**Background**

Road authorities and estate contractors have to cut rough grass and light scrub on steep banks. A ride-on machine can roll over its driver there, and hand mowing is slow. They need a remote-controlled tracked lawn mower of the flail type, which one person works while standing clear. The maker is a farm-machinery fabricator with a small welding crew.

**Goals**

- Clear 2,000 m² an hour, turns included.
- Work on banks of up to 45 degrees: up, down and across.
- Cut at 15 mm or lower, and at heights up to at least 90 mm, following the ground.
- Run for two hours without refilling or recharging.
- Obey the operator from 100 m away. On lost signal or a pressed stop button, stop travel and cutter within 5 s and hold on the bank.
- Electrical supply of 48 V and 3,000 W, which the customers' workshops already service.

**Constraints**

- 200 machines a year.
- To share a small trailer with tools: at most 2,200 mm long, 1,500 mm wide, 950 mm high and 500 kg.
- Use the rubber track section that dealers stock: 150 mm wide, 60 mm pitch.
- Thrown objects: ISO 17101-2 for flail mowers.
- Wet grass, dust, mud and hosing down, all season.
- Tracks and worn cutting parts must be changeable with hand tools.
- Works cost of about €8,000 a machine. Press tools may be bought only for parts used more than 10,000 times a year.

## Design

### What a 45 degree bank asks

My mass budget is 412 kg, but adding up the pieces gives nearer 450 kg, so I size with 450 kg, or 4,415 N. Climbing 45 degrees, with a tenth of the weight as rolling resistance, takes 4,415 × (0.707 + 0.071) = 3,430 N. At a sprocket radius of 95.5 mm that is 164 N m for each track.

Tipping over the nose is the other limit. I estimate the centre of mass 271 mm up and 286 mm behind the front road wheel, so the machine tips at atan(286/271), about 46.5 degrees. The drive batteries therefore stand on the floor at the very rear.

### An engine for the cutter, motors for the tracks

Two hours at about 10 kW is 20 kWh. In lead-acid batteries at 35 Wh/kg that weighs 570 kg, more than the whole machine may. Lithium would fit, but at €200 a kWh it takes half of the cost aim. So a 13.2 kW diesel turns the cutter mechanically.

Hydrostatic track drives would need an actuator on each pump and separate parking brakes. Two 48 V, 1,500 W servo motors bring steering control and spring brakes with them. The engine belts a 3,000 W generator, and four 12 V, 20 Ah batteries in series cover the peaks.

### Head in front, sprockets up high

Between the tracks there is only 680 mm. At 2.7 km/h that clears 1,840 m² an hour, which is too little. A head in front can cut 950 mm, and it cuts before the tracks flatten the grass.

In a plain oval track the sprocket's centre would lie 110 mm up, and the gearbox, which reaches 72 mm below it, would hang 38 mm off the ground. Raised to 274 mm, the sprocket makes the track a triangle of 38 links and keeps the gearbox inside the chassis.

### Track drive

Each motor gives 4.8 N m. Through a 1:40 worm box at about 71 % efficiency that is 135 N m at 75 rpm, with 270 N m at peak.

- **Shaft:** 25 mm of C45 sees 16 × 270,000 / (π × 25³) = 88 MPa of shear at peak, before bending and the keyseats' notch effect, which are to be worked out with the stronger motors that 45 degrees asks.
- **Hub key:** 70 mm long, it is pressed at about 116 MPa.
- **Outer bearing:** a 14 kN flange unit in the outer track plate, against a peak track pull of 2.8 kN. Without it the sprocket would overhang the gearbox.

The road wheels are sand-cast iron, with 2 degrees of draft and a cored waist. Cut from solid, each would start as 7.5 kg of bar. Their twin rims straddle the track's guide lugs. The front axle slides 40 mm back to free the track and 12 mm forward to tighten it.

### Belts that do not notice the lift

The power runs through a 150 N m clutch with a spring-applied brake, a rubber coupling and a 1:1 bevel box to a cross shaft. That shaft passes through the hollow right-hand lift pivot. With the driving pulley on the pivot's axis, the 332 mm to the rotor stays the same at every height. A pivot anywhere else would pull the shaft out of line, since its outer bearing sits on the head.

Three B-section belts carry at most 4.4 kW each. Pulleys of 125 and 160 mm turn the rotor at 2,810 rpm, a tip speed of 41 m/s.

### Lift and float

The 32/20 cylinder pulls with 490 mm² × 10 N/mm² = 4.9 kN at 100 bar. Its shortest lever is 209 mm, so it gives 1,025 N m; I count on 950. The head, about 115 kg, needs 450 N m even with its centre 0.4 m ahead of the pivot.

The cylinder's front pin lies in a 40 mm slot, so the ground can raise the head by about 10 degrees before it meets the cylinder. At the two highest roller settings the operator must stop lowering early, or the cylinder uses up the slot and presses on the head. Two springs, each stretched 77 mm at 12 N/mm, pull at a lever of 96 mm; their 180 N m take two fifths or more of the head's moment. The tracks keep that share as grip.

At work the head runs on a rear roller. Four bracket settings give cuts of about 10, 45, 77 and 105 mm.

### Rotor and housing

Sixty-four blades swing in pairs on 32 bolts, in two helices along an 89 × 4 mm tube. Each blade pulls with about 800 N (0.09 kg at 103 mm radius). Blades and lugs are each used 12,800 times a year, so these two alone earn press tools. The stubs' journals are ground after welding, and the rotor is then balanced.

Over the flails runs an unbroken 3 mm shell. In front hang a powered flap and twelve loose steel plates that let grass in and hold stones back. The flap's 1,000 N push rod works a 36 mm crank, for about 30 N m.

### Plate, tube and weld

At 200 a year the cost aim points to laser-cut and folded sheet, sawn tube and turned bar. Many parts locate each other by notches and holes, which saves welding jigs. Walls are 4 mm, the floor 3 mm and the cross members 40 mm box tube. Pivot bores are finished in line after welding, because welding pulls them out of line. Engine, gearboxes, motors, clutch, bearings, tracks, hydraulics and most electrics are bought.

### Stopping and wiring

The stop button cuts the contactor, clutch, fuel solenoid and stop relay together. The track brakes close by spring, and the clutch's brake stops the rotor. The receiver's failsafe does the same on lost signal.

The fuse blocks, contactor and control board sit in a gasketed aluminium box on rubber mounts. The cylinder's hoses stay on the chassis. Only the flap's lead crosses to the head, along the pivot axis, where it twists and does not stretch.

### Assembly and service

1. Chassis, then gear motors, sprockets and wheels.
2. Tracks, then the bolted outer plates.
3. Engine, clutch, bevel box and batteries.
4. The shelf with generator, tank and control box.
5. The head, built on a bench and hung on its trunnions; then cross shaft, belts and cylinder.
6. Covers.

A track comes off after its fender and outer plate. The canopy lifts off once the air pre-cleaner is taken off and two latches and two bolts are undone. Changing the starter battery means unhooking the right float spring. It pulls with 77 × 12 = 924 N at work, so its anchor needs a screw that slackens it first. The screw must let it out by 84 mm, its stretch at the lowest cut; where it fits beside the portal post is to be worked out.

### Check against the brief

- **Output:** met on paper. 0.95 m × 2,700 m/h = 2,565 m², which leaves a fifth for overlap and turns.
- **45 degree banks:** missed in part. With the head at work the nose-down margin is only about 1.5 degrees. Fully raised, it tips at an estimated 43.5 degrees. A tilt switch blocks raising beyond 35 degrees nose down, but not driving on with the head already up. The front road wheels must move forward until a sudden stop at 45 degrees with the head up cannot tip the machine; how far, and whether the head's roller leaves room for it, is to be worked out and tested, and the track loop then needs more links. Climbing 45 degrees is within peak torque only; the continuous limit is about 34 degrees. The track motors must give 164 / (40 × 0.71) = 5.8 N m continuously, with drivers and worm boxes rated to match; their fit in the chassis is to be checked, and on 3,000 W they will climb more slowly. Across the bank the machine is estimated to stand beyond 55 degrees. Holding at 45 degrees takes a grip of tan 45° = 1.0, more than rubber gives on wet grass, so the tracks need spikes. The engine must be ordered with an oil supply for that slope, which its specification lacks. Both are to be tested.
- **Cutting height:** met, 10 to 105 mm on the roller against 15 and 90 mm. Following the ground is met in part: at the lowest cut the cylinder is at its end, so the head rides over rises but cannot drop into hollows. The pin's slot must reach further back to let it drop, at the cost of some lift, and the floor's front edge must be notched under the lift arms, which would strike it after about 5 degrees; the size of both cuts is to be worked out.
- **Two hours:** met only with a weighted pick-up in the tank, which isn't drawn. 10 l at about 4.2 l/h lasts 2.4 h at full power, but the tap, 28 mm up the tank's front, leaves about half of it behind on a 45 degree climb.
- **100 m range:** to be tested.
- **5 s stop:** to be tested; the rotor's estimate is 2.5 s. To hold on the bank, each track brake needs 4,415 × 0.707 × 0.0955 / (2 × 40) = 3.7 N m, which the order must state.
- **48 V, 3,000 W:** met by the generator's rating.
- **Size:** met. 1,980 mm long, 1,352 mm over the bumper, 850 mm high, against 2,200, 1,500 and 950 mm.
- **Mass:** not shown. The estimate of 450 kg leaves 50 kg for fuel, bigger motors and worm boxes, and longer tracks; these are to be added up, and the machine weighed.
- **Track section:** met, but the loop must be ordered to length, with more than the 38 links drawn.
- **Thrown objects:** to be tested. On the right the belt guard shuts the foot of the end plate's rotor slot. On the left a bearing carrier as short as the right one would leave a strip about 16 mm high open above the skid, so the left carrier reaches down to the skid, with a joint of 1 mm.
- **Wet, dust and hosing:** to be tested. Seals, drains and the gasketed box serve it.
- **Hand tools:** met for blades, belts and tracks, with no fastener above M12.
- **Cost:** not costed; quotes and welding hours must be added up before release. Cut-and-fold parts, two press-tooled parts and bought drives serve it.

Two more points stay open. The tracks are 980 mm wide over all, so each runs on 15 mm of uncut grass; the cut must widen by 30 mm, and the room at the rotor's ends is to be worked out. And stalling against a tree can bend the bumper, which bolts off but needs a tube sized for the tracks' full pull.

Still missing from the model that follows:

- **Needed before release:** front road wheels and longer track loops, track motors with their drivers and worm boxes, spring anchor, the longer slot and the notched floor, the tank's pick-up, the engine's oil supply for 45 degrees, track spikes, the wider cut and a stronger bumper.

design.py (build123d, millimetres) builds the pieces and their assembly, and ends with product, the parts list, where each made piece names the folder of its shop programs. Its other words: bodies: what moves as one, the first standing still; joins: how the copies of a body hold; joints: a tree, each at 0 in the pose drawn; stops: copies that meet at the end of a range; loops: pins that close a linkage; couples: gears, screws, belts and cables; followers: pushed along until they touch; rolls: how it runs on the floor; springs: their two ends; cables: drawn only; order: each copy with the way it comes from, and how far; show: about six seconds of the product at work; along: threaded on before the wire is fixed; yearly: how many are made in a year; spec: the ratings, loads, sizes and flows of such a product; drives: what moves each axis; tools: tool points with their payload; unit: two parts of one bought reducer or screw. Part 1 of 6:

FILE: design.py
"""Radio-controlled tracked flail mower. x points forward, y to the left, z up.

Plates are drawn in the side view (x, z), about their middle plane; round pieces about their own z.
Of two copies the first is on the right, the second on the left.
"""

import functools
import math

from build123d import *


SIDES = (-1, 1)
SKIN, SHEET, WALL, PLATE, LUG, SLAB = 2, 3, 4, 5, 8, 12  # steel thicknesses
CLEAR = {3: 3.4, 4: 4.5, 5: 5.5, 6: 6.6, 8: 9, 10: 11, 12: 13}  # ISO 273 holes
PITCH = {3: 0.5, 4: 0.7, 5: 0.8, 6: 1, 8: 1.25, 10: 1.5, 12: 1.75}
FIT, RUN = 0.02, 0.1  # come off a shaft that slides into a hub, and one that runs in a bush
PLAY = 0.4  # in a cut hole that locates a welded piece
EDGE = 0.8  # lead-in on turned pieces
BORE_STOCK = 1  # left a side in the head's pivots, which are bored in line after welding
KEY_W, KEY_H, KEY_DEPTH, KEYWAY_DEPTH = 8, 7, 4, 3.3  # DIN 6885
SHAFT_D, COLLAR_D = 25, 30

# Tracks
TRACK_Y, TRACK_W, LINK, LINKS = 415, 150, 60, 38
CORD_DEPTH, CARCASS, TREAD = 10, 16, 8
GUIDE_GAP, GUIDE_W, GUIDE_H, WINDOW_W, WINDOW_L = 24, 16, 20, 20, 34
WHEEL_D, WHEEL_W, RIM_W, WAIST_D, DISH_D, DISH, WHEEL_BORE = 120, 92, 16, 58, 104, 8, 41
WAIST_R, WHEEL_DRAFT = 6, 2  # as cast
WHEEL_Z, WHEEL_STEP, REAR_WHEEL_X = WHEEL_D / 2 + CARCASS + TREAD, 282, -16
WHEEL_XS = [REAR_WHEEL_X + k * WHEEL_STEP for k in range(4)]
BALL_BORE, BALL_D, BALL_W, BALL_RING, BALL_SEAT_D = 20, 47, 14, 28.6, 46.99  # 6204-2RS in an M7 seat
SPROCKET, TEETH, SPROCKET_TIP = (142, 274), 10, 108
SPROCKET_R = TEETH * LINK / 2 / math.pi
HUB_D, HUB_FLANGE_D, HUB_FLANGE, HUB_NECK, HUB_PCD, SPROCKET_BORE = 44, 84, 12, 48, 64, 40
JOURNAL_D, AXLE_D, RING_FLOAT = 19.98, 26, 0.2  # g6 for the standing inner rings, their shoulder, and their room each way
RING_EDGE = 1  # the corners of a bearing unit's inner ring, which clear a journal's root
FRAME_GAP, FRAME_POST_D, AXLE_THREAD = 100, 25, 30
SPACER_D, SPACER_BORE, SPACER_FLOOR = 27, 20.2, 4  # a cup over each end of an axle
OUTER_Y, INNER_Y = TRACK_Y + FRAME_GAP / 2, TRACK_Y - FRAME_GAP / 2  # the faces that look at each other
FRAME_POSTS = [(320, 228), (656, 145)]
OUTER_PLATE = [(-85, 46, 34), (860, 46, 30), (860, 112, 30), (330, 272), (125, 368, 66)]
OUTER_WINDOW = [(232, 126, 12), (610, 126, 6), (560, 160, 20), (330, 198, 20), (232, 212, 12)]
SIGHT_HOLE, SIGHT_D = (170, 156), 80
INNER_PLATE = [(-52, 46, 20), (860, 46, 30), (860, 112, 30), (690, 172), (310, 262, 25), (190, 165), (-52, 122, 20)]
INNER_WINDOW = [(275, 112, 10), (620, 112, 10), (620, 156, 10), (290, 198, 10)]
TAKE_UP = (-40, 12)  # the front axle slides back to free the track, and forward to tighten it
TENSION_X, TENSION_OFF, TENSION_SCREW, TENSION_LUG = 640, 19, 140, (38, 40)
BLOCK_L, BLOCK_H, BLOCK_W, BLOCK_NOSE = 100, 30, 25, 22

# Chassis
WALL_Y, FLOOR_Z = 330, 110  # outer face of a wall, underside of the floor
BAY_Y, DECK_Z = WALL_Y - WALL, FLOOR_Z + SHEET
PIVOT = (918, 268)
TAIL_X, STEP_X, BOW_X, LIP_Z = -180, 856, 975, 218
WALL_OUTLINE = [(TAIL_X, FLOOR_Z), (885, FLOOR_Z), (BOW_X, 200), (BOW_X, 296, 40), (912, 341), (880, 345), (390, 464, 10), (385, 515, 10), (345, 562, 25), (215, 515, 20), (-115, 515, 20), (-150, 600, 10), (-212, 505, 10), (TAIL_X, 240)]
WALL_WINDOWS = [[(270, 160, 20), (635, 160, 20), (635, 305, 20), (270, 395, 20)], [(715, 160, 20), (840, 160, 20), (840, 255, 20), (715, 285, 20)], [(-185, 420, 8), (-15, 420, 20), (20, 446, 20), (185, 472, 8), (185, 496, 8), (-185, 496, 8)]]
BEAM, BEAM_WALL, BEAM_XS = 40, 2, (225, 675)  # box tube of cross members and portal
PORTAL_Z, ANCHOR = 560, (678, 594)
BEARER, STEP_RIB_Y, SNIPE = (-32, 36, 40), 60, 5  # an angle's reach each way from the engine's bolts, and its height; a rib's corner is sniped to clear a bend
POST, POST_X, POST_Z, POST_H, POST_BUSH_D = 30, 895, 318, 146, 16
SIDE_TUBE_D, SIDE_TUBE_Z, SIDE_TUBE_RUN, DECK_SLOPE = 25, 336, 630, 13.8
MID_TUBE_D, MID_TUBE_Z, MID_TUBE_RUN, MID_SLOPE = 16, 420, 522, 9
TUBE_WALL = 2
TRUNNION_D, TRUNNION_BORE, TRUNNION_END, BOSS_D, BOSS_L, BOSS_PCD, TRUNNION_FLANGE = 40, 35, 292, 88, 14, 68, 8
SHAFT_GUARD_D, SPIGOT_L, BEARING_RECESS = 48, 10, 7
SUMP_WINDOW, DRAIN_WINDOW, DRAIN_AT, STEP_WINDOW, STEP_WINDOW_Y = (320, 210), (120, 290), (772, 145), (64, 200), 180
WEEP_D, WEEP_IN = 20, 26  # a drain in each outer corner of the floor's closed bays, and how far it stands from their sides
WEEP_XS = (TAIL_X + SHEET + WEEP_IN, *(BEAM_XS[0] + s * (BEAM / 2 + WEEP_IN) for s in SIDES), BEAM_XS[1] - BEAM / 2 - WEEP_IN)
REAR_BAR, REAR_BAR_D, REAR_BAR_R = [(-345, 429, 135), (-345, 343, 102)], 25, 75
REAR_ARM_Y, REAR_FOOT, REAR_FOOT_Z = 195, (500, 76), 166
REAR_BOLTS = [(s * 230, REAR_FOOT_Z + dz) for s in SIDES for dz in (-20, 20)]

# Covers
FENDER_Y, CREST, FENDER_TAIL, TAPER_X, FENDER_TIP, FENDER_FLANGE = 503, (210, 459), (12, 430), 530, (790, 432), 36
SKIRT = [(537, 336), (363, 288), (-27, 369)]
TRIANGLE_START, TRIANGLE_STEP, TRIANGLE_W, TRIANGLE_H, TRIANGLES, SKIRT_SLOPE = (130, 391), 34.5, 44, 29, 8, 12.5
FENDER_BOLT_XS, FENDER_BOLT_DROP = (280, 500, 740), 23
GUSSET, GUSSET_XS = (160, 34, 8), (304, 524)  # under a fender: length, depth at the root and at the tip
COWL_Z = 642
COWL_BACK = [(20, COWL_Z), (-135, COWL_Z), (-227, 506), (-194, 225)]
COWL_FRONT = [(-110, 225), (6, 434), (210, 464), (240, 457), (240, 468), (104, 612)]
COWL_BOLTS = [(-168, 550), (-143, 391)]
COWL_LAP = [(8, 0), (158, 0), (170, 34, 8), (14, 34, 8)]  # down the sloping back, and in from its edge
VENT_AT, VENT_STEP, VENT_D = (-131, 458), (18, 16), 11
ISOLATOR_AT, PANEL_HOLE, LATCH_X, LATCH_Z, LEVER_AT = (70, 572), 22.3, -30, 530, (346, 528)
INTAKE_SLOT, INTAKE_STEP, INTAKE_ROWS = (260, 14), (290, 26), 8
PANEL_YS = {"Voltmeter": -110, "Emergency stop": 0, "Key switch": 110, "Aerial": 230}
RAIL_D, RAIL_R, RAIL_Y = 25, 75, WALL_Y + POST - 12.5
RAIL = [(-133, 657), (15, 657), (665, 498), (POST_X + 8, 477)]
EAR_W, EAR_BOLT_Z, TIE_W, TIE_DROP, BUFFER_H, BUFFER_Y, STUD_L = 28, 442, 40, 56, 12, 316, 18
HOOD_Z, HOOD_X, HOOD_Y, HOOD_CREST_X, HOOD_TAIL, SEAM_X, EAVE_Y, EAVE_RISE = 692, 780, 312, 85, (28, 678), 655, 345, 14.4
NOSE_X, NOSE_Z, CHIN_Z, SKIN_R = 1040, 586, 405, 4
ENGINE_OPENING = [(300, -180, 55), (724, -180, 55), (724, 195, 45), (515, 195, 25), (515, 292, 45), (300, 292, 45)]
FILLER_OPENING = [(155, 45, 40), (252, 45, 40), (252, 275, 40), (155, 275, 40)]
HOOD_WINDOWS = [[(238, 660, 3), (446, 662, 8), (414, 606, 6)], [(520, 660, 8), (686, 660, 6), (617, 556, 6), (472, 594, 8)]]
HOOD_BOLTS = [(220, 658), (464, 631), (531, 560), (630, 546), (702, 653)]
NOSE_WINDOWS = [[(786, 630, 6), (888, 574, 8), (844, 512, 8), (722, 542, 6)], [(928, 552, 6), (1008, 510, 5), (1008, 476, 5), (898, 501, 6)]]
NOSE_BOLTS = [(772, 642), (708, 545), (864, 487), (890, 537), (1020, 512), (1020, 464)]
HOOD_SCREEN = [(190, 673, 5), (730, 673, 5)]  # its top edge
NOSE_SCREEN = [(688, 530, 5), (765, 668, 10), (1032, 556, 5), (1032, 445, 5), (850, 470)]
SCREEN_LIP = 1.9  # stands below the hood's edge, on the rail
LAMP_AT, LAMP = (80, 150), (92, 104, 26)  # down the nose's slope, and across
SLOT_START, SLOT_STEP, SLOT_W, SLOT_Y, SLOT_LENGTHS = 185, 33, 13, 96, (114, 84, 54)
STAR_AT, STAR_R, STAR_CORE = 214, 62, 23
LIFT_Y, NOTCH_W, NOTCH_Z, NOTCH_R = 132, 188, 568, 40
TRIM_LIP, TRIM_W = 2, 8

# Head
END_Y = 516  # inner face of an end plate
END_OUT = END_Y + PLATE
BELT_RUN, BELT_DROP = 332, 17  # pivot to rotor, degrees below level
ROTOR = (PIVOT[0] + BELT_RUN * math.cos(math.radians(BELT_DROP)), PIVOT[1] - BELT_RUN * math.sin(math.radians(BELT_DROP)))
LIFT_RANGE, FLAP_RANGE, THROTTLE_RANGE = (-3.8, 30), (0, 60), (0, 35)
TOP = [(1134, 294), (1134, 387), (1201, 367), (1305, 367), (1363, 354.7)]  # outer face
SHELL = [(1072, 82), (1072, 236), (1160, 322), (1265, 322), (1320, 302), (1374, 248)]  # outer face, unbroken over the flails
RIB_X, RIB_WINDOW, DRAIN, DRAIN_YS = 1250, (42, 36), (90, 30), (-410, -200, -20, 225, 410)
END_FRONT = [(1068, 62, 8), (1116, 62, 6), (1124, 45, 8), (1305, 45, 20), (1497, 205, 12), (1497, 262, 12), (1376, 358, 10), (1350, 362, 6), (1340, 396, 10), (1318, 390, 10), (1305, 372, 10), (1201, 372, 20), (1128, 395, 8)]
RIGHT_END_REAR = [(1080, 370, 30), (905, 376, 60), (822, 320, 60), (822, 215, 60), (1062, 100, 20)]
LEFT_END_REAR = [(1120, 295, 20), (1062, 240, 20), (1062, 100, 20)]
ROTOR_SLOT, CARRIER = 40, (112, 148, 172)  # a carrier's width, and its height on the right and on the left
ARM_Y, ARM_HUB_D, ARM_HUB_L, KNOB_AT, KNOB_D = 304, 64, 28, (914, 366), 62
ARM_REAR = [(1000, 222), (868, 218, 40), (876, 350), (872, 404, 36), (952, 404, 36), (965, 365, 10)]
BUSH_D, BUSH_FLANGE_D, BUSH_FLANGE, BUSH_L = 44, 52, 2, 30  # flanged bush 40 x 44 x 30
NIPPLE_D, NIPPLE_TURN, NIPPLE_IN, NIPPLE_H, NIPPLE_THREAD = 6, 55, 7, 26, 6  # on each hub, in from its outer end
SHIM, END_FLOAT, END_PLAY = 1, 0.3, 1  # shims are picked to set the head's float; other welded sizes get a millimetre
FORK, EYE_W, PIN_HEAD, LIFT_PIN, LIFT_PIN_D, ROD_PIN, ROD_PIN_D = 40, 39, 3, (1062, 440), 16, (1085, 363), 10
ROD_SLOT = (62, 54)  # for the push rod's motor: along the head's top to its round end, and down the rear wall
FLOAT, FLOAT_SLOPE = 40, -45  # the lift pin's slot, which lets the ground raise the head 10 degrees
LIFT_TORQUE = 950  # N m, from the cylinder at 100 bar
LIFT_STOP, LIFT_STOP_L, OVERRUN = 16, 50, 1  # square bar that the arm's pad meets, so many degrees past the cylinder's end
SPRING_ANCHOR, SPRING_Y, SPRING_STUD_D, SPRING_GROOVE_D = (BEAM_XS[1], 400), 262, 16, 12
SPRING_WIRE, SPRING_D, SPRING_COILS, SPRING_FREE = 6, 46, 17, 182  # 12 N/mm; its lengths run to the middle of each hook's wire
LIFT_LUG = [(1066, 336, 20), (1034, 464, 22), (1090, 464, 22)]
COVER_TOP, COVER_FOOT, COVER_REAR, COVER_TOP_W, COVER_FOOT_W = (1128, 505), (1215, 369), ((1048, 505), (1056, 350)), 96, 156
COVER_BOLTS = [(1114, 438), (1135, 428)]
GUARD_Y, GUARD_RS, GUARD_TABS, GUARD_TAB, GUARD_BOLT_Y = 618, (96, 105), ((1, 30), (1, 258), (-1, 60)), (30, 38), 543
LOUVRE_START, LOUVRE_STEP, LOUVRES, LOUVRE = 70, 21, 8, (10, 60)
CAP_D, CAP_H, CAP_FLANGE, CAP_DOME_D, CAP_ROOM_D, CAP_PCD = 94, 9, 4, 54, 44, 76
CAP_VENT_R, CAP_VENT_W, CAP_VENT_ARC = 52, 4, 56
SKID_LINE = [(1138, 39), (1162, 29), (1305, 29), (1442, 123)]
SKID_TOP = [(1446, 150, 8), (1462, 190, 10), (1402, 226, 12), (1345, 150), (1200, 150), (1140, 110)]
SKID_BOLTS, RUNNER_W, RUNNER_Y = [(1417, 193), (1396, 140), (1158, 65)], 40, 520
ROLLER, ROLLER_D, ROLLER_WALL, ROLLER_HALF, PLUG_L = (1100, 46.6), 70, 2, 484, 24  # on the ground at the lowest lift
BRACKET_X, BRACKET_BOLTS, SETTING_STEP, SETTINGS = (-24, 32), [(-12, 30), (20, 30)], 20, 4
PUSH_BAR, PUSH_FOOT_AT, PUSH_BAR_D, PUSH_BAR_R, PUSH_BOLTS = (1472, 477), (1322, 315), 25, 50, [(1316, 344), (1362, 306)]
MESH, MESH_LIP, MESH_HOLE, MESH_STEP, MESH_ROWS = (78, 170), 16, 11, 18, 4  # from and to along the push bar's legs
BUMPER, BUMPER_Y, BUMPER_TIP, BUMPER_D, BUMPER_R = (1606, 298), 610, (1468, 660, 348), 32, 72
BUMPER_ARM, BUMPER_ARM_Z, BUMPER_FLANGE, BUMPER_BOLTS = (1388, 1580), 318, (28, 70), [(1406, 280), (1452, 268)]

# Rotor
CUT, TIP_R, STATIONS, HELIX_STEP = 950, 140, 32, 45  # two helices of lug pairs, half a turn apart
TUBE_D, ROTOR_WALL, TUBE_HALF, STUB_PLUG, STUB_RIM, STUB_D, STUB_NECK = 89, 4, 492, 24, 6, 30, 38
STUB_STOCK, STUB_FLOAT, WEIGHT_Y, WEIGHT_H, WEIGHT_ARC = 0.45, 2, 480, 12, 60  # left on a journal until the rotor is welded; room at the free bearing
FLAIL_R, FLAIL_GAP, FLAIL_BUSH_D, BLADE_HOLE, LUG_R, LUG_FOOT = 70, 9, 15, 16.5, 16, 46
BLADE_W, BLADE_T, BLADE_KNEE, BLADE_BEND, BLADE_R, BEVEL, BEVEL_RUN_OUT, LAND = 35, 4, 38, 40, 8, 30, 12, 1
BELT_W, BELT_H, BELT_TOP, BELT_ANGLE, GROOVE_DEPTH, GROOVE_STEP, PULLEY_RIM = 17, 11, 4.2, 34, 15, 19, 12.5  # B section; its flanks close to 34 degrees on these pulleys
DRIVER_D, DRIVEN_D, BELTS, PULLEY_Y, PULLEY_HUB = 125, 160, 3, 549, 40
PULLEY_HOLES, PULLEY_WALL = {DRIVER_D: (20, 68), DRIVEN_D: (32, 90)}, 6  # six lighten the web: their size and circle
IDLER_D, IDLER_AT, IDLER_SLOT = 125, (148, -32), (-63, -14)  # along and across the belt run
IDLER_BLOCK, DRAW_OFF, DRAW_LUG, DRAW_SCREW = (-15, 31), 20, 14, 80  # the draw screw lies beside the idler's bolt

# Flap
HINGE_LEAF, HINGE_T, KNUCKLE_D, HINGE_PIN, HINGE_HALF, KNUCKLES = 58, 2, 10, 6, 500, 41
FLAP_HALF, FLAP_SLOPE, FLAP_BOLT_AT, FLAP_BOLT_YS = 513, 35, 45, (-458, -304, -85, 85, 304, 458)
APRON, APRON_BOLT_Z, APRON_BOLT_YS = [(1482, 322), (1516, 315), (1516, 229)], 241, (-450, -150, 150, 450)
CURTAIN_ROD, CURTAIN_ROD_D, CURTAIN_ROD_HALF = (1511, 216), 10, 518
CURTAINS, CURTAIN_W, CURTAIN_STEP, CURTAIN_DROP, CURL_R, CURL = 12, 82, 86, 86, 5.5, 280
CRANK_PIN = (0, -36)  # along and across the flap, from its hinge
FLAP_STOP, FLAP_STOP_L = 20, 40  # square bar

# Power train and what else the covers hide
ENGINE_X, ENGINE_L, ENGINE_FEET = 640, 390, [(x, s * 140) for x in (380, 600) for s in SIDES]
PRECLEANER_AT, PRECLEANER_Z, PRECLEANER_D, RISER_D, RISER_Z = (578, 124), 850, 138, 48, 745
CUSHION_D, CUSHION_H, CUSHION_HOLE, CUSHION_BORE = 36, 12, 22, 14
CLUTCH_D, CLUTCH_FIELD, CLUTCH_DISC, CLUTCH_HUB, CLUTCH_L, CLUTCH_PCD, CLUTCH_GAP = 150, 26, 44, 66, 73, 176, 0.3
DRIVE_FLANGE_D, DRIVE_FLANGE, DRIVE_PCD, DRIVE_PILOT_D, DRIVE_NECK, DRIVE_END = 86, 10, 66, 48, 10, 40
COUPLING_HUB_D, COUPLING_L, COUPLING_ROOM, COUPLING_GRUB, RUBBER_RING, GEAR_SLEEVE = 56, 88, 2, 16, (120, 32), (72, 40)
HOOP_X, HOOP_Y, HOOP_Z, HOOP_BOLTS = 978, (-276, -62), (168, 316, 226), [(-250, 186), (-100, 186)]
BEVEL_BOX, BEVEL_BOLT, BEVEL_NECK, BEVEL_HUB, PINION_END = 110, 32, 85, 60, 36
WORM_W, WORM_CENTRES, WORM_PCD, WORM_THREAD = 112, 63, 95, 14  # size 63 worm box
SHELF_Z, SHELF_X, SHELF_FLANGE, SHELF_BOLT_XS = 412, (-158, 204), 34, (24, 150)
SHELF_RIB_XS, SHELF_RIB_H, LOOM_AT, LOOM_EYE_W = (62, 194), 30, (186, 355), 52
GENERATOR, GENERATOR_X, GENERATOR_PULLEY_X, GENERATOR_SLIDE, GENERATOR_FOOT = (-161, 500), (52, 202), 217, (-205, -105), 94
GENERATOR_FEET, NUT_BAR_W = [(x, GENERATOR[0] + s * GENERATOR_FOOT) for x in (80, 172) for s in SIDES], 20
CASE_X, CASE_END, CASE_Z, CASE_BOLTS, CASE_FOOT_BOLT, SHROUD_R = 260, 56, (200, 580), [(228, 504), (240, 391)], (182, 30), 175  # the generator belt's guard
CHEEK_AT, CHEEK = 78, [(196, 409), (246, 409, 8), (246, 190, 12), (206, 190, 12), (196, 380)]
TANK, TANK_AT, FILLER_AT = (186, 240, 236), (148, 180), (203, 165)
TANK_FEET = [(x, TANK_AT[1] + s * 70) for x in (85, 175) for s in SIDES]
PACK_X, PACK_FEET = 105, [(105 + s * 40, 0) for s in SIDES]
BATTERY, BATTERY_X, BATTERY_STEP = (181, 77, 170), -70, 77
STARTER_BATTERY, STARTER_AT = (130, 196, 172), (760.3, -188)
STRAP_W, STRAP_FOOT, STRAP_R, PAD, PAD_W, SQUEEZE, FENCE, SLACK = 40, 25, 4.5, 5, 20, 1.5, (180, 30), 0.3
CABLE_WINDOW, CABLE_WINDOW_AT = (64, 44), (102, 32)
BOX, BOX_X, MOUNT_D, MOUNT_H, GROMMET_HOLE, GROMMET_BORE = (176, 430, 92), -46, 20, 15, 40, 32
BOX_Z = SHELF_Z + MOUNT_H
MOUNTS = [(dx, s * 200) for dx in (-66, 66) for s in SIDES]
LID_SCREWS, LID_RIM, GASKET_W = [(s, y) for s in SIDES for y in (-130, 130)], 24, 12
ENTRY_Y, ENTRY_HOLE = 100, 50
ENTRIES = {  # sealed plates in the box's floor, right and left: each lead's diameter and place
    -1: {"isolator": (8, 12, -12), "minus": (8, -2, -16), "pack": (7, -14, -9), "voltmeter": (4, -17, 3), "stop": (4, -10, 13), "key": (4, -2, 17), "raise": (5, 6, 4), "lower": (5, 16, 8)},
    1: {"aerial": (3, -8, 16), "throttle": (4, 16, -6), "flap": (5, 8, -14), "fuel": (5, -2, -9), "clutch": (5, -12, -14), "starter": (5, 13, 10), "plus": (5, 2, 6), "minus": (5, -14, 4)},
}
GLAND_XS, GLAND_Z, GLAND_D, GLAND_BORE = (-49, 7, 49), 482, 12, 6  # in each end wall: a driver's plus, signals and minus
SERVO, SERVO_Y = (140, 88, 42), 274  # the drivers stand on the shelf, in the cooling air
UNITS = {  # in the control box: size, place
    "Contactor": ((52, 56, 62), (-44, -162)),
    "Main fuse": ((52, 56, 30), (42, -162)),
    "Branch fuse": ((28, 28, 22), (-57, -100)),
    "Tilt switch": ((28, 28, 16), (57, -100)),
    "Starter relay": ((28, 28, 26), (-57, 100)),
    "Receiver": ((28, 44, 20), (57, 100)),
    "Converter": ((52, 40, 30), (-44, 162)),
    "Accessory fuse": ((52, 48, 26), (42, 162)),
}
UNIT_TAB, UNIT_FOOT = 11, 3
TERMINAL_IN, TERMINAL_H, FUSE_CUBE, FUSE_REACH, FUSE_TANG = 14, 10, 20, 22, 3
BOARD, BOARD_T, BOARD_HOLE_D, STANDOFF_L = (150, 130), 1.6, 3.2, 10
PLUG_ROW, PLUG_TOP = 49, 10
PLUGS = {  # shrouded sockets on the control board, no two alike
    **{name: (x, -PLUG_ROW) for name, x in (("contactor", -62), ("stop", -43), ("key", -16), ("raise", 8), ("lower", 26), ("right driver", 45), ("tilt", 62))},
    **{name: (x, PLUG_ROW) for name, x in (("supply", -62), ("clutch", -42), ("fuel", -26), ("starter", -8), ("flap", 14), ("throttle", 31), ("left driver", 47), ("receiver", 62))},
}
BOARD_HOLES = [(sx * (BOARD[0] / 2 - 5), sy * (BOARD[1] / 2 - 5)) for sx in (-1, 0, 1) for sy in SIDES]
POWER_PLUGS, PEG_D = ["clutch", "flap", "stop", "key"], 1.45  # JST VH, from two ways up; each has a peg beside its first pin
PEGS = [(x - s * (3.96 * (k + 1) / 2 + 1.5), y + s * 3.4) for k, name in enumerate(POWER_PLUGS) for x, y in [PLUGS[name]] for s in [y / PLUG_ROW]]
GOVERNOR, GOVERNOR_Y, GOVERNOR_ARM, THROTTLE_PIN = (540, 330), 152, 45, (385, 372)

# Bought parts
BOLT_HEADS = {6: (10, 6.6, 14.2), 8: (13, 8.1, 18), 10: (15, 9.2, 22.3), 12: (16, 11.5, 26.6)}  # DIN 6921: flats, height, flange
NUTS = {4: (7, 3.2, 5), 5: (8, 4.7, 6.8), 6: (10, 5.2, 7), 8: (13, 6.8, 9.2), 10: (16, 8.4, 11.4), 12: (18, 10.8, 14.4)}  # flats, height, height with the nylon ring
PAN_HEADS = {3: (5.6, 2.4), 4: (8, 3.1), 5: (9.5, 3.7)}
GRUB_D, GRUB_L, GRUB_IN = 6, 5, 5
E_CLIPS = {10: (8, 16, 1), 16: (12, 23, 1.3)}  # DIN 6799 by shaft: groove, outside, thickness
WASHER_T, CLINCH_HOLE = 3, 5.4
UCF = {  # bore: flange, bolt spacing, flange thickness, housing height, whole height, insert, inner ring, its length
    25: (95, 70, 14, 27, 35.8, 52, 33.7, 34.1),
    30: (108, 83, 14, 31, 40.2, 62, 39.7, 38.1),
}


# ---------------------------------------------------------------- drawing aids


def toward(point, length, degrees):
    return (point[0] + length * math.cos(math.radians(degrees)), point[1] + length * math.sin(math.radians(degrees)))


def heading(a, b):
    return math.degrees(math.atan2(b[1] - a[1], b[0] - a[0]))


def offset_from(point, degrees, along, up):
    return toward(toward(point, along, degrees), up, degrees + 90)


def ring_of(centre, d, count=4, start=45):
    return [toward(centre, d / 2, start + 360 * k / count) for k in range(count)]


def bolt_square(centre, bore, start=45):
    """The four holes of a UCF bearing unit."""
    return ring_of(centre, UCF[bore][1] * math.sqrt(2), 4, start)


def height_on(a, b, x):
    return a[1] + (b[1] - a[1]) * (x - a[0]) / (b[0] - a[0])


def outline(corners):
    """A face from corners (u, v) or (u, v, radius)."""
    spots, runs = [Vector(*c[:2]) for c in corners], []
    for k, corner in enumerate(corners):
        here, r = spots[k], corner[2] if len(corner) > 2 else 0
        back, on = (spots[k - 1] - here).normalized(), (spots[(k + 1) % len(spots)] - here).normalized()
        half = math.radians(back.get_angle(on)) / 2
        reach = r / math.tan(half)
        runs.append([here + back * reach, here + (back + on).normalized() * (r / math.sin(half) - r), here + on * reach] if r else [here])
    edges = []
    for run, following in zip(runs, runs[1:] + runs[:1]):
        edges += [Edge.make_three_point_arc(*run)] if len(run) == 3 else []
        edges += [Edge.make_line(run[-1], following[0])] if (run[-1] - following[0]).length > 1e-6 else []
    face = Face(Wire(edges))
    return face if face.normal_at().Z > 0 else -face


def shifted(line, by):
    """An open line, moved to its right."""
    ways = [heading(a, b) for a, b in zip(line, line[1:])]
    turns = [(a, (b - a + 180) % 360 - 180) for a, b in zip(ways[:1] + ways, ways + ways[-1:])]
    return [toward(p, by / math.cos(math.radians(turn / 2)), way + turn / 2 - 90) for p, (way, turn) in zip(line, turns)]


def folded(line, t, r):
    """The section of a folded sheet: one face follows the line, the metal lies to its right (left if t < 0)."""
    turns = [(heading(b, c) - heading(a, b) + 180) % 360 - 180 for a, b, c in zip(line, line[1:], line[2:])]
    near = [0, *(r + abs(t) * (turn * t < 0) for turn in turns), 0]
    far = [0, *(r + abs(t) * (turn * t > 0) for turn in turns), 0]
    return outline([(*p, q) for p, q in zip(line, near)] + [(*p, q) for p, q in zip(shifted(line, t), far)][::-1])


def half_section(corners, edge=EDGE):
    """The half section (r, z) of a turned piece. Outside corners are broken, except those that give their own radius."""
    area = sum(a[0] * b[1] - b[0] * a[1] for a, b in zip(corners, corners[1:] + corners[:1]))
    points = []
    for a, b, c in zip(corners[-1:] + corners, corners, corners[1:] + corners[:1]):
        turn = (heading(b, c) - heading(a, b) + 180) % 360 - 180
        sharp = len(b) == 2 and b[0] > 0 and turn * area > 0 and abs(turn) > 80 and min(math.dist(a[:2], b[:2]), math.dist(b[:2], c[:2])) > 2.4 * edge
        points += [toward(b, edge, heading(b, a)), toward(b, edge, heading(b, c))] if sharp and edge else [b]
    return Plane.XZ * outline(points)


def tangents(wheels):
    """Round wheels (x, z, r) anticlockwise, r < 0 for one outside the loop: the direction from each wheel's centre to the point where its run leaves it."""
    return [heading(a, b) - math.degrees(math.acos((a[2] - b[2]) / math.dist(a[:2], b[:2]))) for a, b in zip(wheels, wheels[1:] + wheels[:1])]


def loop(wheels, grow=0):
    """The line of a belt round those wheels."""
    ways, edges = tangents(wheels), []
    for k, (a, b) in enumerate(zip(wheels, wheels[1:] + wheels[:1])):
        way, on = ways[k], ways[(k + 1) % len(wheels)]
        wrap = (on - way) % 360 if b[2] > 0 else -((way - on) % 360)
        edges.append(Edge.make_line(toward(a, a[2] + grow, way), toward(b, b[2] + grow, way)))
        edges.append(Edge.make_three_point_arc(*(toward(b, b[2] + grow, way + wrap * part) for part in (0, 0.5, 1))))
    return Wire(edges)


def pierce(points, d):
    with Locations(*points):
        Circle(d / 2, mode=Mode.SUBTRACT)


def slot(points, length, d, rotation=0):
    with Locations(*points):
        SlotOverall(length, d, rotation=rotation, mode=Mode.SUBTRACT)


def drill(places, d, depth):
    """Flat-bottomed holes, down the -z of each place."""
    with Locations(*places):
        Cylinder(d / 2, depth, align=(Align.CENTER, Align.CENTER, Align.MAX), mode=Mode.SUBTRACT)


def rod(place, d, length, mode=Mode.ADD):
    """A cylinder up the z of that place."""
    with Locations(place):
        Cylinder(d / 2, length, align=(Align.CENTER, Align.CENTER, Align.MIN), mode=mode)


def keyed(d):
    """A bore with its keyway toward +x."""
    with BuildSketch() as bore:
        Circle(d / 2)
        Rectangle(d / 2 + KEYWAY_DEPTH, KEY_W, align=(Align.MIN, Align.CENTER))
    return bore.sketch


def keyseat(d, z, length):
    """The floor of a key's seat, on the +x side of a shaft."""
    with BuildSketch(Plane.YZ.offset(d / 2 - KEY_DEPTH)) as seat:
        with Locations((0, z)):
            SlotOverall(length, KEY_W, rotation=90)
    return seat.sketch


def facing(point, way, x_dir=None):
    return Location(Plane(origin=point, z_dir=way, x_dir=x_dir))


def across(spot, y, side, turn=0):
    """A place at (x, z) and y out from the middle, whose z points out to that side; its x is turned up from level."""
    return facing((spot[0], side * y, spot[1]), (0, side, 0), (math.cos(math.radians(turn)), 0, math.sin(math.radians(turn))))


def lengthwise(x, y, z, way=1):
    """A place whose z points forward, or back, and whose x points up."""
    return facing((x, y, z), (way, 0, 0), (0, 0, 1))


def facet_plane(facet, inside):
    """The plane of a facet, facing away from a point."""
    a, b, c = (Vector(*p) for p in facet[:3])
    normal = (b - a).cross(c - b).normalized()
    return Plane(origin=a, x_dir=b - a, z_dir=normal if normal.dot(a - inside) > 0 else -normal)


def panel(facets, t, r, beside=()):
    """A sheet folded inward, from the corners of its outer facets. Each facet is bent from the first one that it
    borders; its other borders, and those with the facets beside, are seams. Gives the flats and the bends."""
    every = [*facets, *beside]
    inside = sum((Vector(*p) for f in every for p in f), Vector()) / sum(map(len, every))
    planes = [facet_plane(f, inside) for f in every]
    sides = [[frozenset(pair) for pair in zip(f, f[1:] + f[:1])] for f in every]
    bends = [next((i, k, s) for i in range(k) for s in sides[i] if s in sides[k]) for k in range(1, len(facets))]
    angle = lambda i, k: planes[i].z_dir.get_angle(planes[k].z_dir)
    flats, ends = [], {}
    for k, facet in enumerate(facets):
        points = [tuple(planes[k].to_local_coords(Vector(*p)))[:2] for p in facet]
        hand = math.copysign(90, sum(a[0] * b[1] - b[0] * a[1] for a, b in zip(points, points[1:] + points[:1])))
        lines = []
        for n, side in enumerate(sides[k]):
            other = next((i for i in range(len(every)) if i != k and side in sides[i]), None)
            half = 0 if other is None else math.tan(math.radians(angle(k, other) / 2))
            back = (r + t) * half if any(side == b[2] for b in bends) else t * half + 0.05 * bool(half)
            way = heading(points[n], points[(n + 1) % len(points)])
            lines.append((toward(points[n], back, way + hand), way))
        corners = []
        for (p, u), (q, v) in zip(lines[-1:] + lines, lines):
            corners.append(toward(p, math.dist(p, q) * math.sin(math.radians(v - heading(p, q))) / math.sin(math.radians(v - u)), u))
        flats.append(Solid.extrude(planes[k] * outline(corners), planes[k].z_dir * -t))
        for n, side in enumerate(sides[k]):
            ends[k, side] = [planes[k].from_local_coords(c) for c in (corners[n], corners[(n + 1) % len(corners)])]
    for i, k, side in bends:
        a, b = sorted(side)
        way = (Vector(*b) - Vector(*a)).normalized()
        spans = [sorted((p - ends[i, side][0]).dot(way) for p in ends[n, side]) for n in (i, k)]
        relief = [t * (angle(i, k) > 45 and any(p in other[2] and other[2] != side for other in bends)) for p in (a, b)]
        start, stop = max(s[0] for s in spans) + relief[0], min(s[1] for s in spans) - relief[1]
        centre, ups = ends[i, side][0] + way * start - planes[i].z_dir * (r + t), (planes[i].z_dir, (planes[i].z_dir + planes[k].z_dir).normalized(), planes[k].z_dir)
        arcs = [Edge.make_three_point_arc(*(centre + up * q for up in ups)) for q in (r, r + t)]
        rim = Wire([*arcs, *(Edge.make_line(centre + up * r, centre + up * (r + t)) for up in ups[::2])])
        flats.append(Solid.extrude(Face(rim), way * (stop - start)))
    return flats


def seen_on(plane, points):
    """Where points of the side view lie on a plane."""
    n, o = plane.z_dir, plane.origin
    return [(*tuple(plane.to_local_coords(Vector(x, o.Y - (n.X * (x - o.X) + n.Z * (z - o.Z)) / n.Y, z)))[:2], *rest) for x, z, *rest in points]


# ---------------------------------------------------------------- worked-out places

TRACK_WHEELS = [(*SPROCKET, SPROCKET_R), *((x, WHEEL_Z, WHEEL_D / 2 + CORD_DEPTH) for x in WHEEL_XS[::3])]
TOOTH_PHASE = tangents(TRACK_WHEELS)[0]
BEARING_HOLE = 45
SPROCKET_HUB_Y = TRACK_Y - SLAB / 2 - HUB_FLANGE - HUB_NECK
SPROCKET_HUB_L = OUTER_Y - UCF[SHAFT_D][4] - SPROCKET_HUB_Y
WORM_Y = BAY_Y - WORM_W / 2
BLOCK_X = WHEEL_XS[3] + BLOCK_NOSE - BLOCK_L
SHELF_BOLTS = [(x, COWL_BOLTS[1][1]) for x in SHELF_BOLT_XS]
CRANK_Z, SHELF_STEP_Z = PIVOT[1], PIVOT[1] - BEVEL_BOX / 2
BEVEL_FEET = [(PIVOT[0] + sx * BEVEL_BOLT, sy * BEVEL_BOLT) for sx in SIDES for sy in SIDES]
BATTERY_SPAN = 3 * BATTERY_STEP + BATTERY[1]
STRAP_REACH = SHEET + STRAP_FOOT - 9.5
STRAP_FEET = [(BATTERY_X, s * (BATTERY_SPAN / 2 + STRAP_REACH)) for s in SIDES] + [(STARTER_AT[0], STARTER_AT[1] + s * (STARTER_BATTERY[1] / 2 + STRAP_REACH)) for s in SIDES]
FLAP_HINGE = offset_from(TOP[4], heading(TOP[3], TOP[4]), KNUCKLE_D / 2 + 1, KNUCKLE_D / 2)
CRANK_AT = offset_from(FLAP_HINGE, -FLAP_SLOPE, *CRANK_PIN)
IDLER = offset_from(PIVOT, -BELT_DROP, *IDLER_AT)
GUARD_WHEELS = [(*PIVOT, GUARD_RS[0]), (*ROTOR, GUARD_RS[1])]
PULLEY_W = 2 * PULLEY_RIM + (BELTS - 1) * GROOVE_STEP
STUB_SHOULDER = END_OUT + SHEET + UCF[STUB_D][4] - UCF[STUB_D][7]
CROSS_SHOULDER = END_OUT + UCF[SHAFT_D][4] - UCF[SHAFT_D][7]
BEARING_SEAT = WHEEL_W / 2 - DISH - BALL_W
BUSH_Y, PIN_GRIP = BAY_Y - SHIM - END_FLOAT - BUSH_FLANGE, FORK + 2 * LUG + END_PLAY
LOOM_X = SHELF_RIB_XS[1] + WALL / 2
CROSS_RING, STUB_RING = CROSS_SHOULDER + UCF[SHAFT_D][7], STUB_SHOULDER + UCF[STUB_D][7]  # the pulleys' hubs stand on the bearings' rings
BEVEL_SHOULDER, CROSS_END = BEVEL_HUB + 2, BEVEL_HUB + 52
PUSH_SLOPE, KNOB_TOP = heading(PUSH_FOOT_AT, PUSH_BAR), heading(PIVOT, KNOB_AT) + LIFT_RANGE[1] + OVERRUN
LIFT_STOP_AT = offset_from(PIVOT, KNOB_TOP, math.dist(PIVOT, KNOB_AT), KNOB_D / 2)
SPRING_HOOK = (SPRING_GROOVE_D + SPRING_WIRE) / 2
SPRING_L = round(math.dist(SPRING_ANCHOR, KNOB_AT) + 2 * SPRING_HOOK, 1)
ROLLER_BOLTS = [(ROLLER[0] + dx, ROLLER[1] + dz) for dx, dz in BRACKET_BOLTS]
PUSH_Y = END_OUT + PLATE + PUSH_BAR_D / 2
BLADE_LEG = (TIP_R - FLAIL_R - BLADE_KNEE) / math.cos(math.radians(BLADE_BEND))
BLADE_TIP = toward((BLADE_KNEE, 0), BLADE_LEG, BLADE_BEND)
BLADE_SPREAD = BLADE_LEG * math.sin(math.radians(BLADE_BEND)) + BLADE_T * math.cos(math.radians(BLADE_BEND))
STATION_STEP = (CUT - 2 * BLADE_SPREAD) / (STATIONS - 1)
FLAILS = [(toward(ROTOR, FLAIL_R, turn), (k - (STATIONS - 1) / 2) * STATION_STEP, turn) for k in range(STATIONS) for turn in [HELIX_STEP * (k // 2) + 180 * (k % 2)]]
CURTAIN_YS = [(k - (CURTAINS - 1) / 2) * CURTAIN_STEP for k in range(CURTAINS)]
CHEEK_Y, CURTAIN_END = CURTAIN_YS[-1] - CURTAIN_STEP / 2, CURTAIN_YS[-1] + (CURTAIN_W + END_PLAY) / 2
FENCES = [(BATTERY_X + s * ((BATTERY[0] + SHEET) / 2 + SLACK), 0) for s in SIDES] + [(STARTER_AT[0] + (STARTER_BATTERY[0] + SHEET) / 2 + SLACK, STARTER_AT[1])]
GOVERNOR_TIP = toward(GOVERNOR, GOVERNOR_ARM, 90 + THROTTLE_RANGE[1] / 2)
THROTTLE_Y = GOVERNOR_Y + 5
LATCH_SCREWS = [(LATCH_X, LATCH_Z + dz) for dz in (8, 58)]
TIE_Z = COWL_Z + BUFFER_H - SQUEEZE + SHEET  # the latches pull it into the buffers
TIE_Y = RAIL_Y + 2 * SHEET - math.sqrt((RAIL_D / 2 + 2 * SHEET) ** 2 - (RAIL[0][1] - TIE_Z + 2 * SHEET) ** 2)  # its bends touch the rails
LEVER_BOLTS = ring_of(LEVER_AT, 26, 2, 0)
PANEL_SLOPE = heading(COWL_BACK[1], COWL_BACK[2])


def deck(x):
    """Height of a fender's long slope."""
    return CREST[1] - (x - CREST[0]) * math.tan(math.radians(DECK_SLOPE))


FENDER_BOLTS = [(x, deck(x) - FENDER_BOLT_DROP) for x in FENDER_BOLT_XS]


def eave(x):
    """Height of the hood's lower edge, which follows the rail."""
    return height_on(RAIL[1], RAIL[2], x) + EAVE_RISE


def on_hood(x, z, side):
    return (x, side * (EAVE_Y - (EAVE_Y - HOOD_Y) * (z - eave(x)) / (HOOD_Z - eave(HOOD_X))), z)


def on_nose(x, z, side):
    return (x, side * (EAVE_Y - (EAVE_Y - HOOD_Y) * (x - SEAM_X) / (HOOD_X - SEAM_X)), z)


def on_cover(x, z, side):
    return (x, side * height_on((COVER_FOOT[1], COVER_FOOT_W / 2), (COVER_TOP[1], COVER_TOP_W / 2), z), z)


def spanning(place, a, b):
    """The facet that runs from side to side between two points of the side view."""
    return [place(*a, -1), place(*a, 1), place(*b, 1), place(*b, -1)]


def flank(place, side, start=(0, 0)):
    """The plane of a side facet. It faces right on either side, so that one flat piece serves both."""
    o, ahead, above = (Vector(*place(start[0] + dx, start[1] + dz, side)) for dx, dz in ((0, 0), (1, 0), (0, 1)))
    return Plane(origin=o, x_dir=ahead - o, z_dir=(ahead - o).cross(above - o))


def flank_places(place, side, points, depth=0):
    """Places on a side facet, or that far inside it, with z outward."""
    out = flank(place, side).z_dir * -side
    return [facing(Vector(*place(*p, side)) - out * depth, out) for p in points]


def on_panel(y):
    """A place on the middle of the cowl's sloping back, with z outward."""
    x, z = toward(COWL_BACK[1], math.dist(*COWL_BACK[1:3]) * 0.42, PANEL_SLOPE)
    way = toward((0, 0), 1, PANEL_SLOPE - 90)
    return facing((x, y, z), (way[0], 0, way[1]), (0, 1, 0))


def on_guard(run, along, y, depth=0):
    """A place on the guard's upper (1) or lower (-1) run, with z outward."""
    way = tangents(GUARD_WHEELS)[run > 0]
    x, z = toward(toward(PIVOT, GUARD_RS[0] - depth, way), along, way - 90 * run)
    return facing((x, -y, z), (math.cos(math.radians(way)), 0, math.sin(math.radians(way))), (0, 1, 0))


def in_box(dx, y, up=0):
    """A point over the control box's floor."""
    return (BOX_X + dx, y, BOX_Z + SKIN + up)


def unit_holes(size):
    return [(s * (size[0] + UNIT_TAB) / 2, 0) for s in SIDES]


BROW, EAVE_END = (HOOD_X, HOOD_Z), (SEAM_X, eave(SEAM_X))
HOOD_FACETS = [
    spanning(on_hood, (HOOD_CREST_X, HOOD_Z), BROW),
    spanning(on_hood, (HOOD_CREST_X, HOOD_Z), HOOD_TAIL),
    *([on_hood(*p, s) for p in (BROW, (HOOD_CREST_X, HOOD_Z), HOOD_TAIL, (HOOD_TAIL[0], eave(HOOD_TAIL[0])), EAVE_END)] for s in SIDES),
]
NOSE_FACETS = [
    spanning(on_nose, BROW, (NOSE_X, NOSE_Z)),
    *([on_nose(*p, s) for p in (BROW, (NOSE_X, NOSE_Z), (NOSE_X, CHIN_Z), EAVE_END)] for s in SIDES),
    spanning(on_nose, (NOSE_X, NOSE_Z), (NOSE_X, CHIN_Z)),
]
NOTCH = [(LIFT_Y - NOTCH_W / 2, CHIN_Z - 20), (LIFT_Y - NOTCH_W / 2, NOTCH_Z, NOTCH_R), (LIFT_Y + NOTCH_W / 2, NOTCH_Z, NOTCH_R), (LIFT_Y + NOTCH_W / 2, CHIN_Z - 20)]


# ---------------------------------------------------------------- sections and tubes


def box_tube(size, length):
    with BuildPart() as tube:
        with BuildSketch():
            RectangleRounded(size, size, 2 * BEAM_WALL)
            RectangleRounded(size - 2 * BEAM_WALL, size - 2 * BEAM_WALL, BEAM_WALL, mode=Mode.SUBTRACT)
        extrude(amount=length)
    return tube.part


def round_tube(d, wall, length, mitre=0):
    """Along z from 0; the start is mitred about y."""
    with BuildPart() as tube:
        with BuildSketch(Plane.XY.offset(-d)):
            Circle(d / 2)
            Circle(d / 2 - wall, mode=Mode.SUBTRACT)
        extrude(amount=length + d)
        split(bisect_by=Plane.XY.rotated((0, -mitre, 0)))
    return tube.part


def bent_tube(points, d, r):
    with BuildPart() as tube:
        with BuildLine() as path:
            FilletPolyline(*points, radius=r)
        with BuildSketch(Plane(origin=points[0], z_dir=Vector(*points[1]) - Vector(*points[0]))):
            Circle(d / 2)
            Circle(d / 2 - TUBE_WALL, mode=Mode.SUBTRACT)
        sweep(path=path.wire())
    return tube.part


def both_sides(points):
    """A path from the right to the left, from its left half."""
    return [(x, -y, z) for x, y, z in points] + points[::-1]


RAIL_PATH = [(x, 0, z) for x, z in RAIL]
REAR_BAR_PATH = both_sides(REAR_BAR)
BUMPER_PATH = both_sides([BUMPER_TIP, (BUMPER[0], BUMPER_Y, BUMPER[1])])
PUSH_BAR_PATH = both_sides([(x, PUSH_Y, z) for x, z in (PUSH_FOOT_AT, PUSH_BAR)])
SIDE_TUBE_L, MID_TUBE_L = round(SIDE_TUBE_RUN / math.cos(math.radians(DECK_SLOPE))), round(MID_TUBE_RUN / math.cos(math.radians(MID_SLOPE)))
PORTAL_POST_L = PORTAL_Z - DECK_Z - 2 * BEAM
SHAFT_GUARD_Y = WALL_Y + BOSS_L + TRUNNION_FLANGE + END_PLAY / 2
SHAFT_GUARD_L = round(END_OUT + BEARING_RECESS - END_PLAY / 2 - SHAFT_GUARD_Y)


# ---------------------------------------------------------------- chassis


def make_wall():
    with BuildPart() as wall:
        with BuildSketch(Plane.XZ):
            add(outline(WALL_OUTLINE))
            for window in WALL_WINDOWS:
                add(outline(window), mode=Mode.SUBTRACT)
            with Locations(*((x, DECK_Z) for x in BEAM_XS)):  # notches that sit on the cross members
                Rectangle(BEAM + PLAY, 2 * BEAM, mode=Mode.SUBTRACT)
            pierce([SPROCKET], BEARING_HOLE)
            pierce([PIVOT], TRUNNION_D + 1)
            pierce(ring_of(SPROCKET, WORM_PCD) + COWL_BOLTS + FENDER_BOLTS + SHELF_BOLTS + CASE_BOLTS, CLEAR[8])
            pierce(LEVER_BOLTS, CLEAR[6])
            pierce([LEVER_AT], 8)
        extrude(amount=WALL / 2, both=True)
    return wall.part


def make_floor():
    line = [(TAIL_X, LIP_Z), (TAIL_X, FLOOR_Z), (STEP_X, FLOOR_Z), (STEP_X, SHELF_STEP_Z - SHEET), (BOW_X - 5, SHELF_STEP_Z - SHEET)]
    with BuildPart() as floor:
        with BuildSketch(Plane.XZ):
            add(folded(line, -SHEET, SHEET))
        extrude(amount=BAY_Y, both=True)
        drill([(*p, DECK_Z) for p in ENGINE_FEET], CUSHION_HOLE, SHEET)
        drill([lengthwise(STEP_X, *p) for p in HOOP_BOLTS], CLEAR[8], SHEET)
        drill([(*p, DECK_Z) for p in PACK_FEET] + [(*p, SHELF_STEP_Z) for p in BEVEL_FEET], CLEAR[10], SHEET)
        drill([(*p, DECK_Z) for p in STRAP_FEET], CLEAR[8], SHEET)
        drill([lengthwise(TAIL_X + SHEET, *p) for p in REAR_BOLTS], CLEAR[10], SHEET)
        drill([(x, s * (BAY_Y - WEEP_IN), DECK_Z) for x in WEEP_XS for s in SIDES], WEEP_D, SHEET)  # rain and wash water leave here
        with BuildSketch(Plane.XY.offset(FLOOR_Z)):  # the sump cools and drains here
            with Locations((sum(p[0] for p in ENGINE_FEET) / 4, 0)):
                RectangleRounded(*SUMP_WINDOW, 25)
            with Locations(DRAIN_AT):  # clippings and cooling air leave here
                RectangleRounded(*DRAIN_WINDOW, 25)
        extrude(amount=SHEET, mode=Mode.SUBTRACT)
        with BuildSketch(Plane.XY.offset(SHELF_STEP_Z)):
            with Locations(*((PIVOT[0], s * STEP_WINDOW_Y) for s in SIDES)):
                RectangleRounded(*STEP_WINDOW, 25)
        extrude(amount=-SHEET, mode=Mode.SUBTRACT)
    return floor.part


def make_cross_member():
    return box_tube(BEAM, 2 * (INNER_Y - PLATE))


def make_portal_post():
    with BuildPart() as post:
        add(box_tube(BEAM, PORTAL_POST_L))
        drill([across((0, SPRING_ANCHOR[1] - DECK_Z - BEAM), BEAM / 2, 1)], SPRING_STUD_D, BEAM)
    return post.part


def spring_stud(end):
    """z is the distance from the machine's middle. The spring's hook lies in the groove."""
    r, root = (SPRING_STUD_D - RUN) / 2, SPRING_GROOVE_D / 2
    near, far = (SPRING_Y + s * (SPRING_WIRE + 1) / 2 for s in SIDES)
    with BuildPart() as stud:
        revolve(half_section([(0, near - 5), (r, near - 5), (r, near, 0), (root, near), (root, far), (r, far, 0), (r, end), (0, end)]))
    return stud.part


def make_portal_stud():
    return spring_stud(BAY_Y)


def make_arm_stud():
    return spring_stud(ARM_Y + 1.5 * LUG)


def make_float_spring():
    """Two carry half of the head's weight, so that the roller runs lightly and the tracks keep their grip."""
    return ring(SPRING_D - 2 * SPRING_WIRE, SPRING_D, SPRING_L)


def make_portal_bar():
    return box_tube(BEAM, 2 * BAY_Y)


def make_portal_lug():
    x = BEAM_XS[1]
    with BuildPart() as lug:
        with BuildSketch(Plane.XZ):
            add(outline([(x - BEAM / 2 + 2, PORTAL_Z), (x + BEAM / 2 - 2, PORTAL_Z), (ANCHOR[0] + 21, ANCHOR[1] + 20, 18), (ANCHOR[0] - 21, ANCHOR[1] + 20, 18)]))
            pierce([ANCHOR], LIFT_PIN_D)
        extrude(amount=LUG / 2, both=True)
    return lug.part

def make_engine_bearer():
    """An angle from one cross member to the other, which it spaces for welding. It has the holes for either side."""
    (inner, outer, height), middle = BEARER, sum(BEAM_XS) / 2
    with BuildPart() as bearer:
        with BuildSketch(Plane.YZ):
            add(folded([(inner, 0), (outer, 0), (outer, height)], -WALL, WALL))
        extrude(amount=(BEAM_XS[1] - BEAM_XS[0] - BEAM) / 2, both=True)
        drill([(s * (x - middle), 0, WALL) for x, _ in ENGINE_FEET[::2] for s in SIDES], CUSHION_HOLE, WALL)
    return bearer.part


def make_step_rib():
    """Takes the bevel box's torque from the floor's step."""
    z, tip = SHELF_STEP_Z - SHEET, BOW_X - 15
    with BuildPart() as rib:
        with BuildSketch(Plane.XZ):
            add(outline([(STEP_X, FLOOR_Z + 10), (STEP_X + 10, FLOOR_Z + 10), (tip, z - 10), (tip, z), (STEP_X + SNIPE, z), (STEP_X, z - SNIPE)]))
        extrude(amount=SHEET / 2, both=True)
    return rib.part


def make_corner_post():
    with BuildPart() as post:
        add(box_tube(POST, POST_H))
        drill([facing((0, POST / 2, EAR_BOLT_Z - POST_Z), (0, 1, 0))], POST_BUSH_D, POST)
    return post.part


def make_post_bush():
    """The canopy's bolt clamps on this, and not across the hollow post."""
    with BuildPart() as bush:
        rod(Location(), POST_BUSH_D, POST + WALL)
        drill([(0, 0, POST + WALL)], 8, POST + WALL)
    return bush.part


def make_side_tube():
    return round_tube(SIDE_TUBE_D, TUBE_WALL, SIDE_TUBE_L, DECK_SLOPE)


def make_mid_tube():
    return round_tube(MID_TUBE_D, TUBE_WALL, MID_TUBE_L, MID_SLOPE)


def bore_line(d, length, stock):
    """A bore with a lead-in at each end, from the top down. The stock is what is bored out after welding."""
    mouth, lead = d / 2 + EDGE, EDGE + stock
    return [(mouth, length), (mouth - lead, length - lead), (mouth - lead, lead), (mouth, 0)]


def make_pivot_boss(stock=0):
    with BuildPart() as boss:
        revolve(half_section([*bore_line(TRUNNION_D, BOSS_L, stock), (BOSS_D / 2, 0), (BOSS_D / 2, BOSS_L)]))
        drill([(*p, BOSS_L) for p in ring_of((0, 0), BOSS_PCD)], 8, BOSS_L)
    return boss.part


def make_trunnion():
    r, length, spigot, top = (TRUNNION_D - RUN) / 2, WALL_Y + BOSS_L - TRUNNION_END, SHAFT_GUARD_D / 2 - TUBE_WALL - SLACK, TRUNNION_FLANGE + SPIGOT_L
    with BuildPart() as trunnion:
        revolve(half_section([(TRUNNION_BORE / 2, -length), (r, -length), (r, 0), (BOSS_D / 2, 0), (BOSS_D / 2, TRUNNION_FLANGE), (spigot, TRUNNION_FLANGE), (spigot, top), (TRUNNION_BORE / 2, top)]))
        drill([(*p, TRUNNION_FLANGE) for p in ring_of((0, 0), BOSS_PCD)], CLEAR[8], TRUNNION_FLANGE)
    return trunnion.part


def make_rear_bar():
    return bent_tube(REAR_BAR_PATH, REAR_BAR_D, REAR_BAR_R)


def make_rear_arm():
    (x, _, z), foot = REAR_BAR[1], TAIL_X - PLATE
    with BuildPart() as arm:
        with BuildSketch(Plane.XZ):
            add(outline([(foot, REAR_FOOT_Z - 30), (foot, REAR_FOOT_Z + 30), (x, z + 18), (x, z - 18)]))
            pierce([(x, z)], REAR_BAR_D + 0.1)
        extrude(amount=PLATE / 2, both=True)
    return arm.part


def make_rear_foot():
    with BuildPart() as foot:
        with BuildSketch(Plane.YZ):
            RectangleRounded(*REAR_FOOT, 10)
            RectangleRounded(2 * REAR_ARM_Y - 60, REAR_FOOT[1] - 36, 10, mode=Mode.SUBTRACT)
            pierce([(y, z - REAR_FOOT_Z) for y, z in REAR_BOLTS], CLEAR[10])
        extrude(amount=-PLATE)
    return foot.part


# ---------------------------------------------------------------- running gear


def axle_holes():
    pierce([(x, WHEEL_Z) for x in WHEEL_XS[:3]], CLEAR[12])
    slot([(WHEEL_XS[3] + sum(TAKE_UP) / 2, WHEEL_Z)], TAKE_UP[1] - TAKE_UP[0] + CLEAR[12], CLEAR[12])
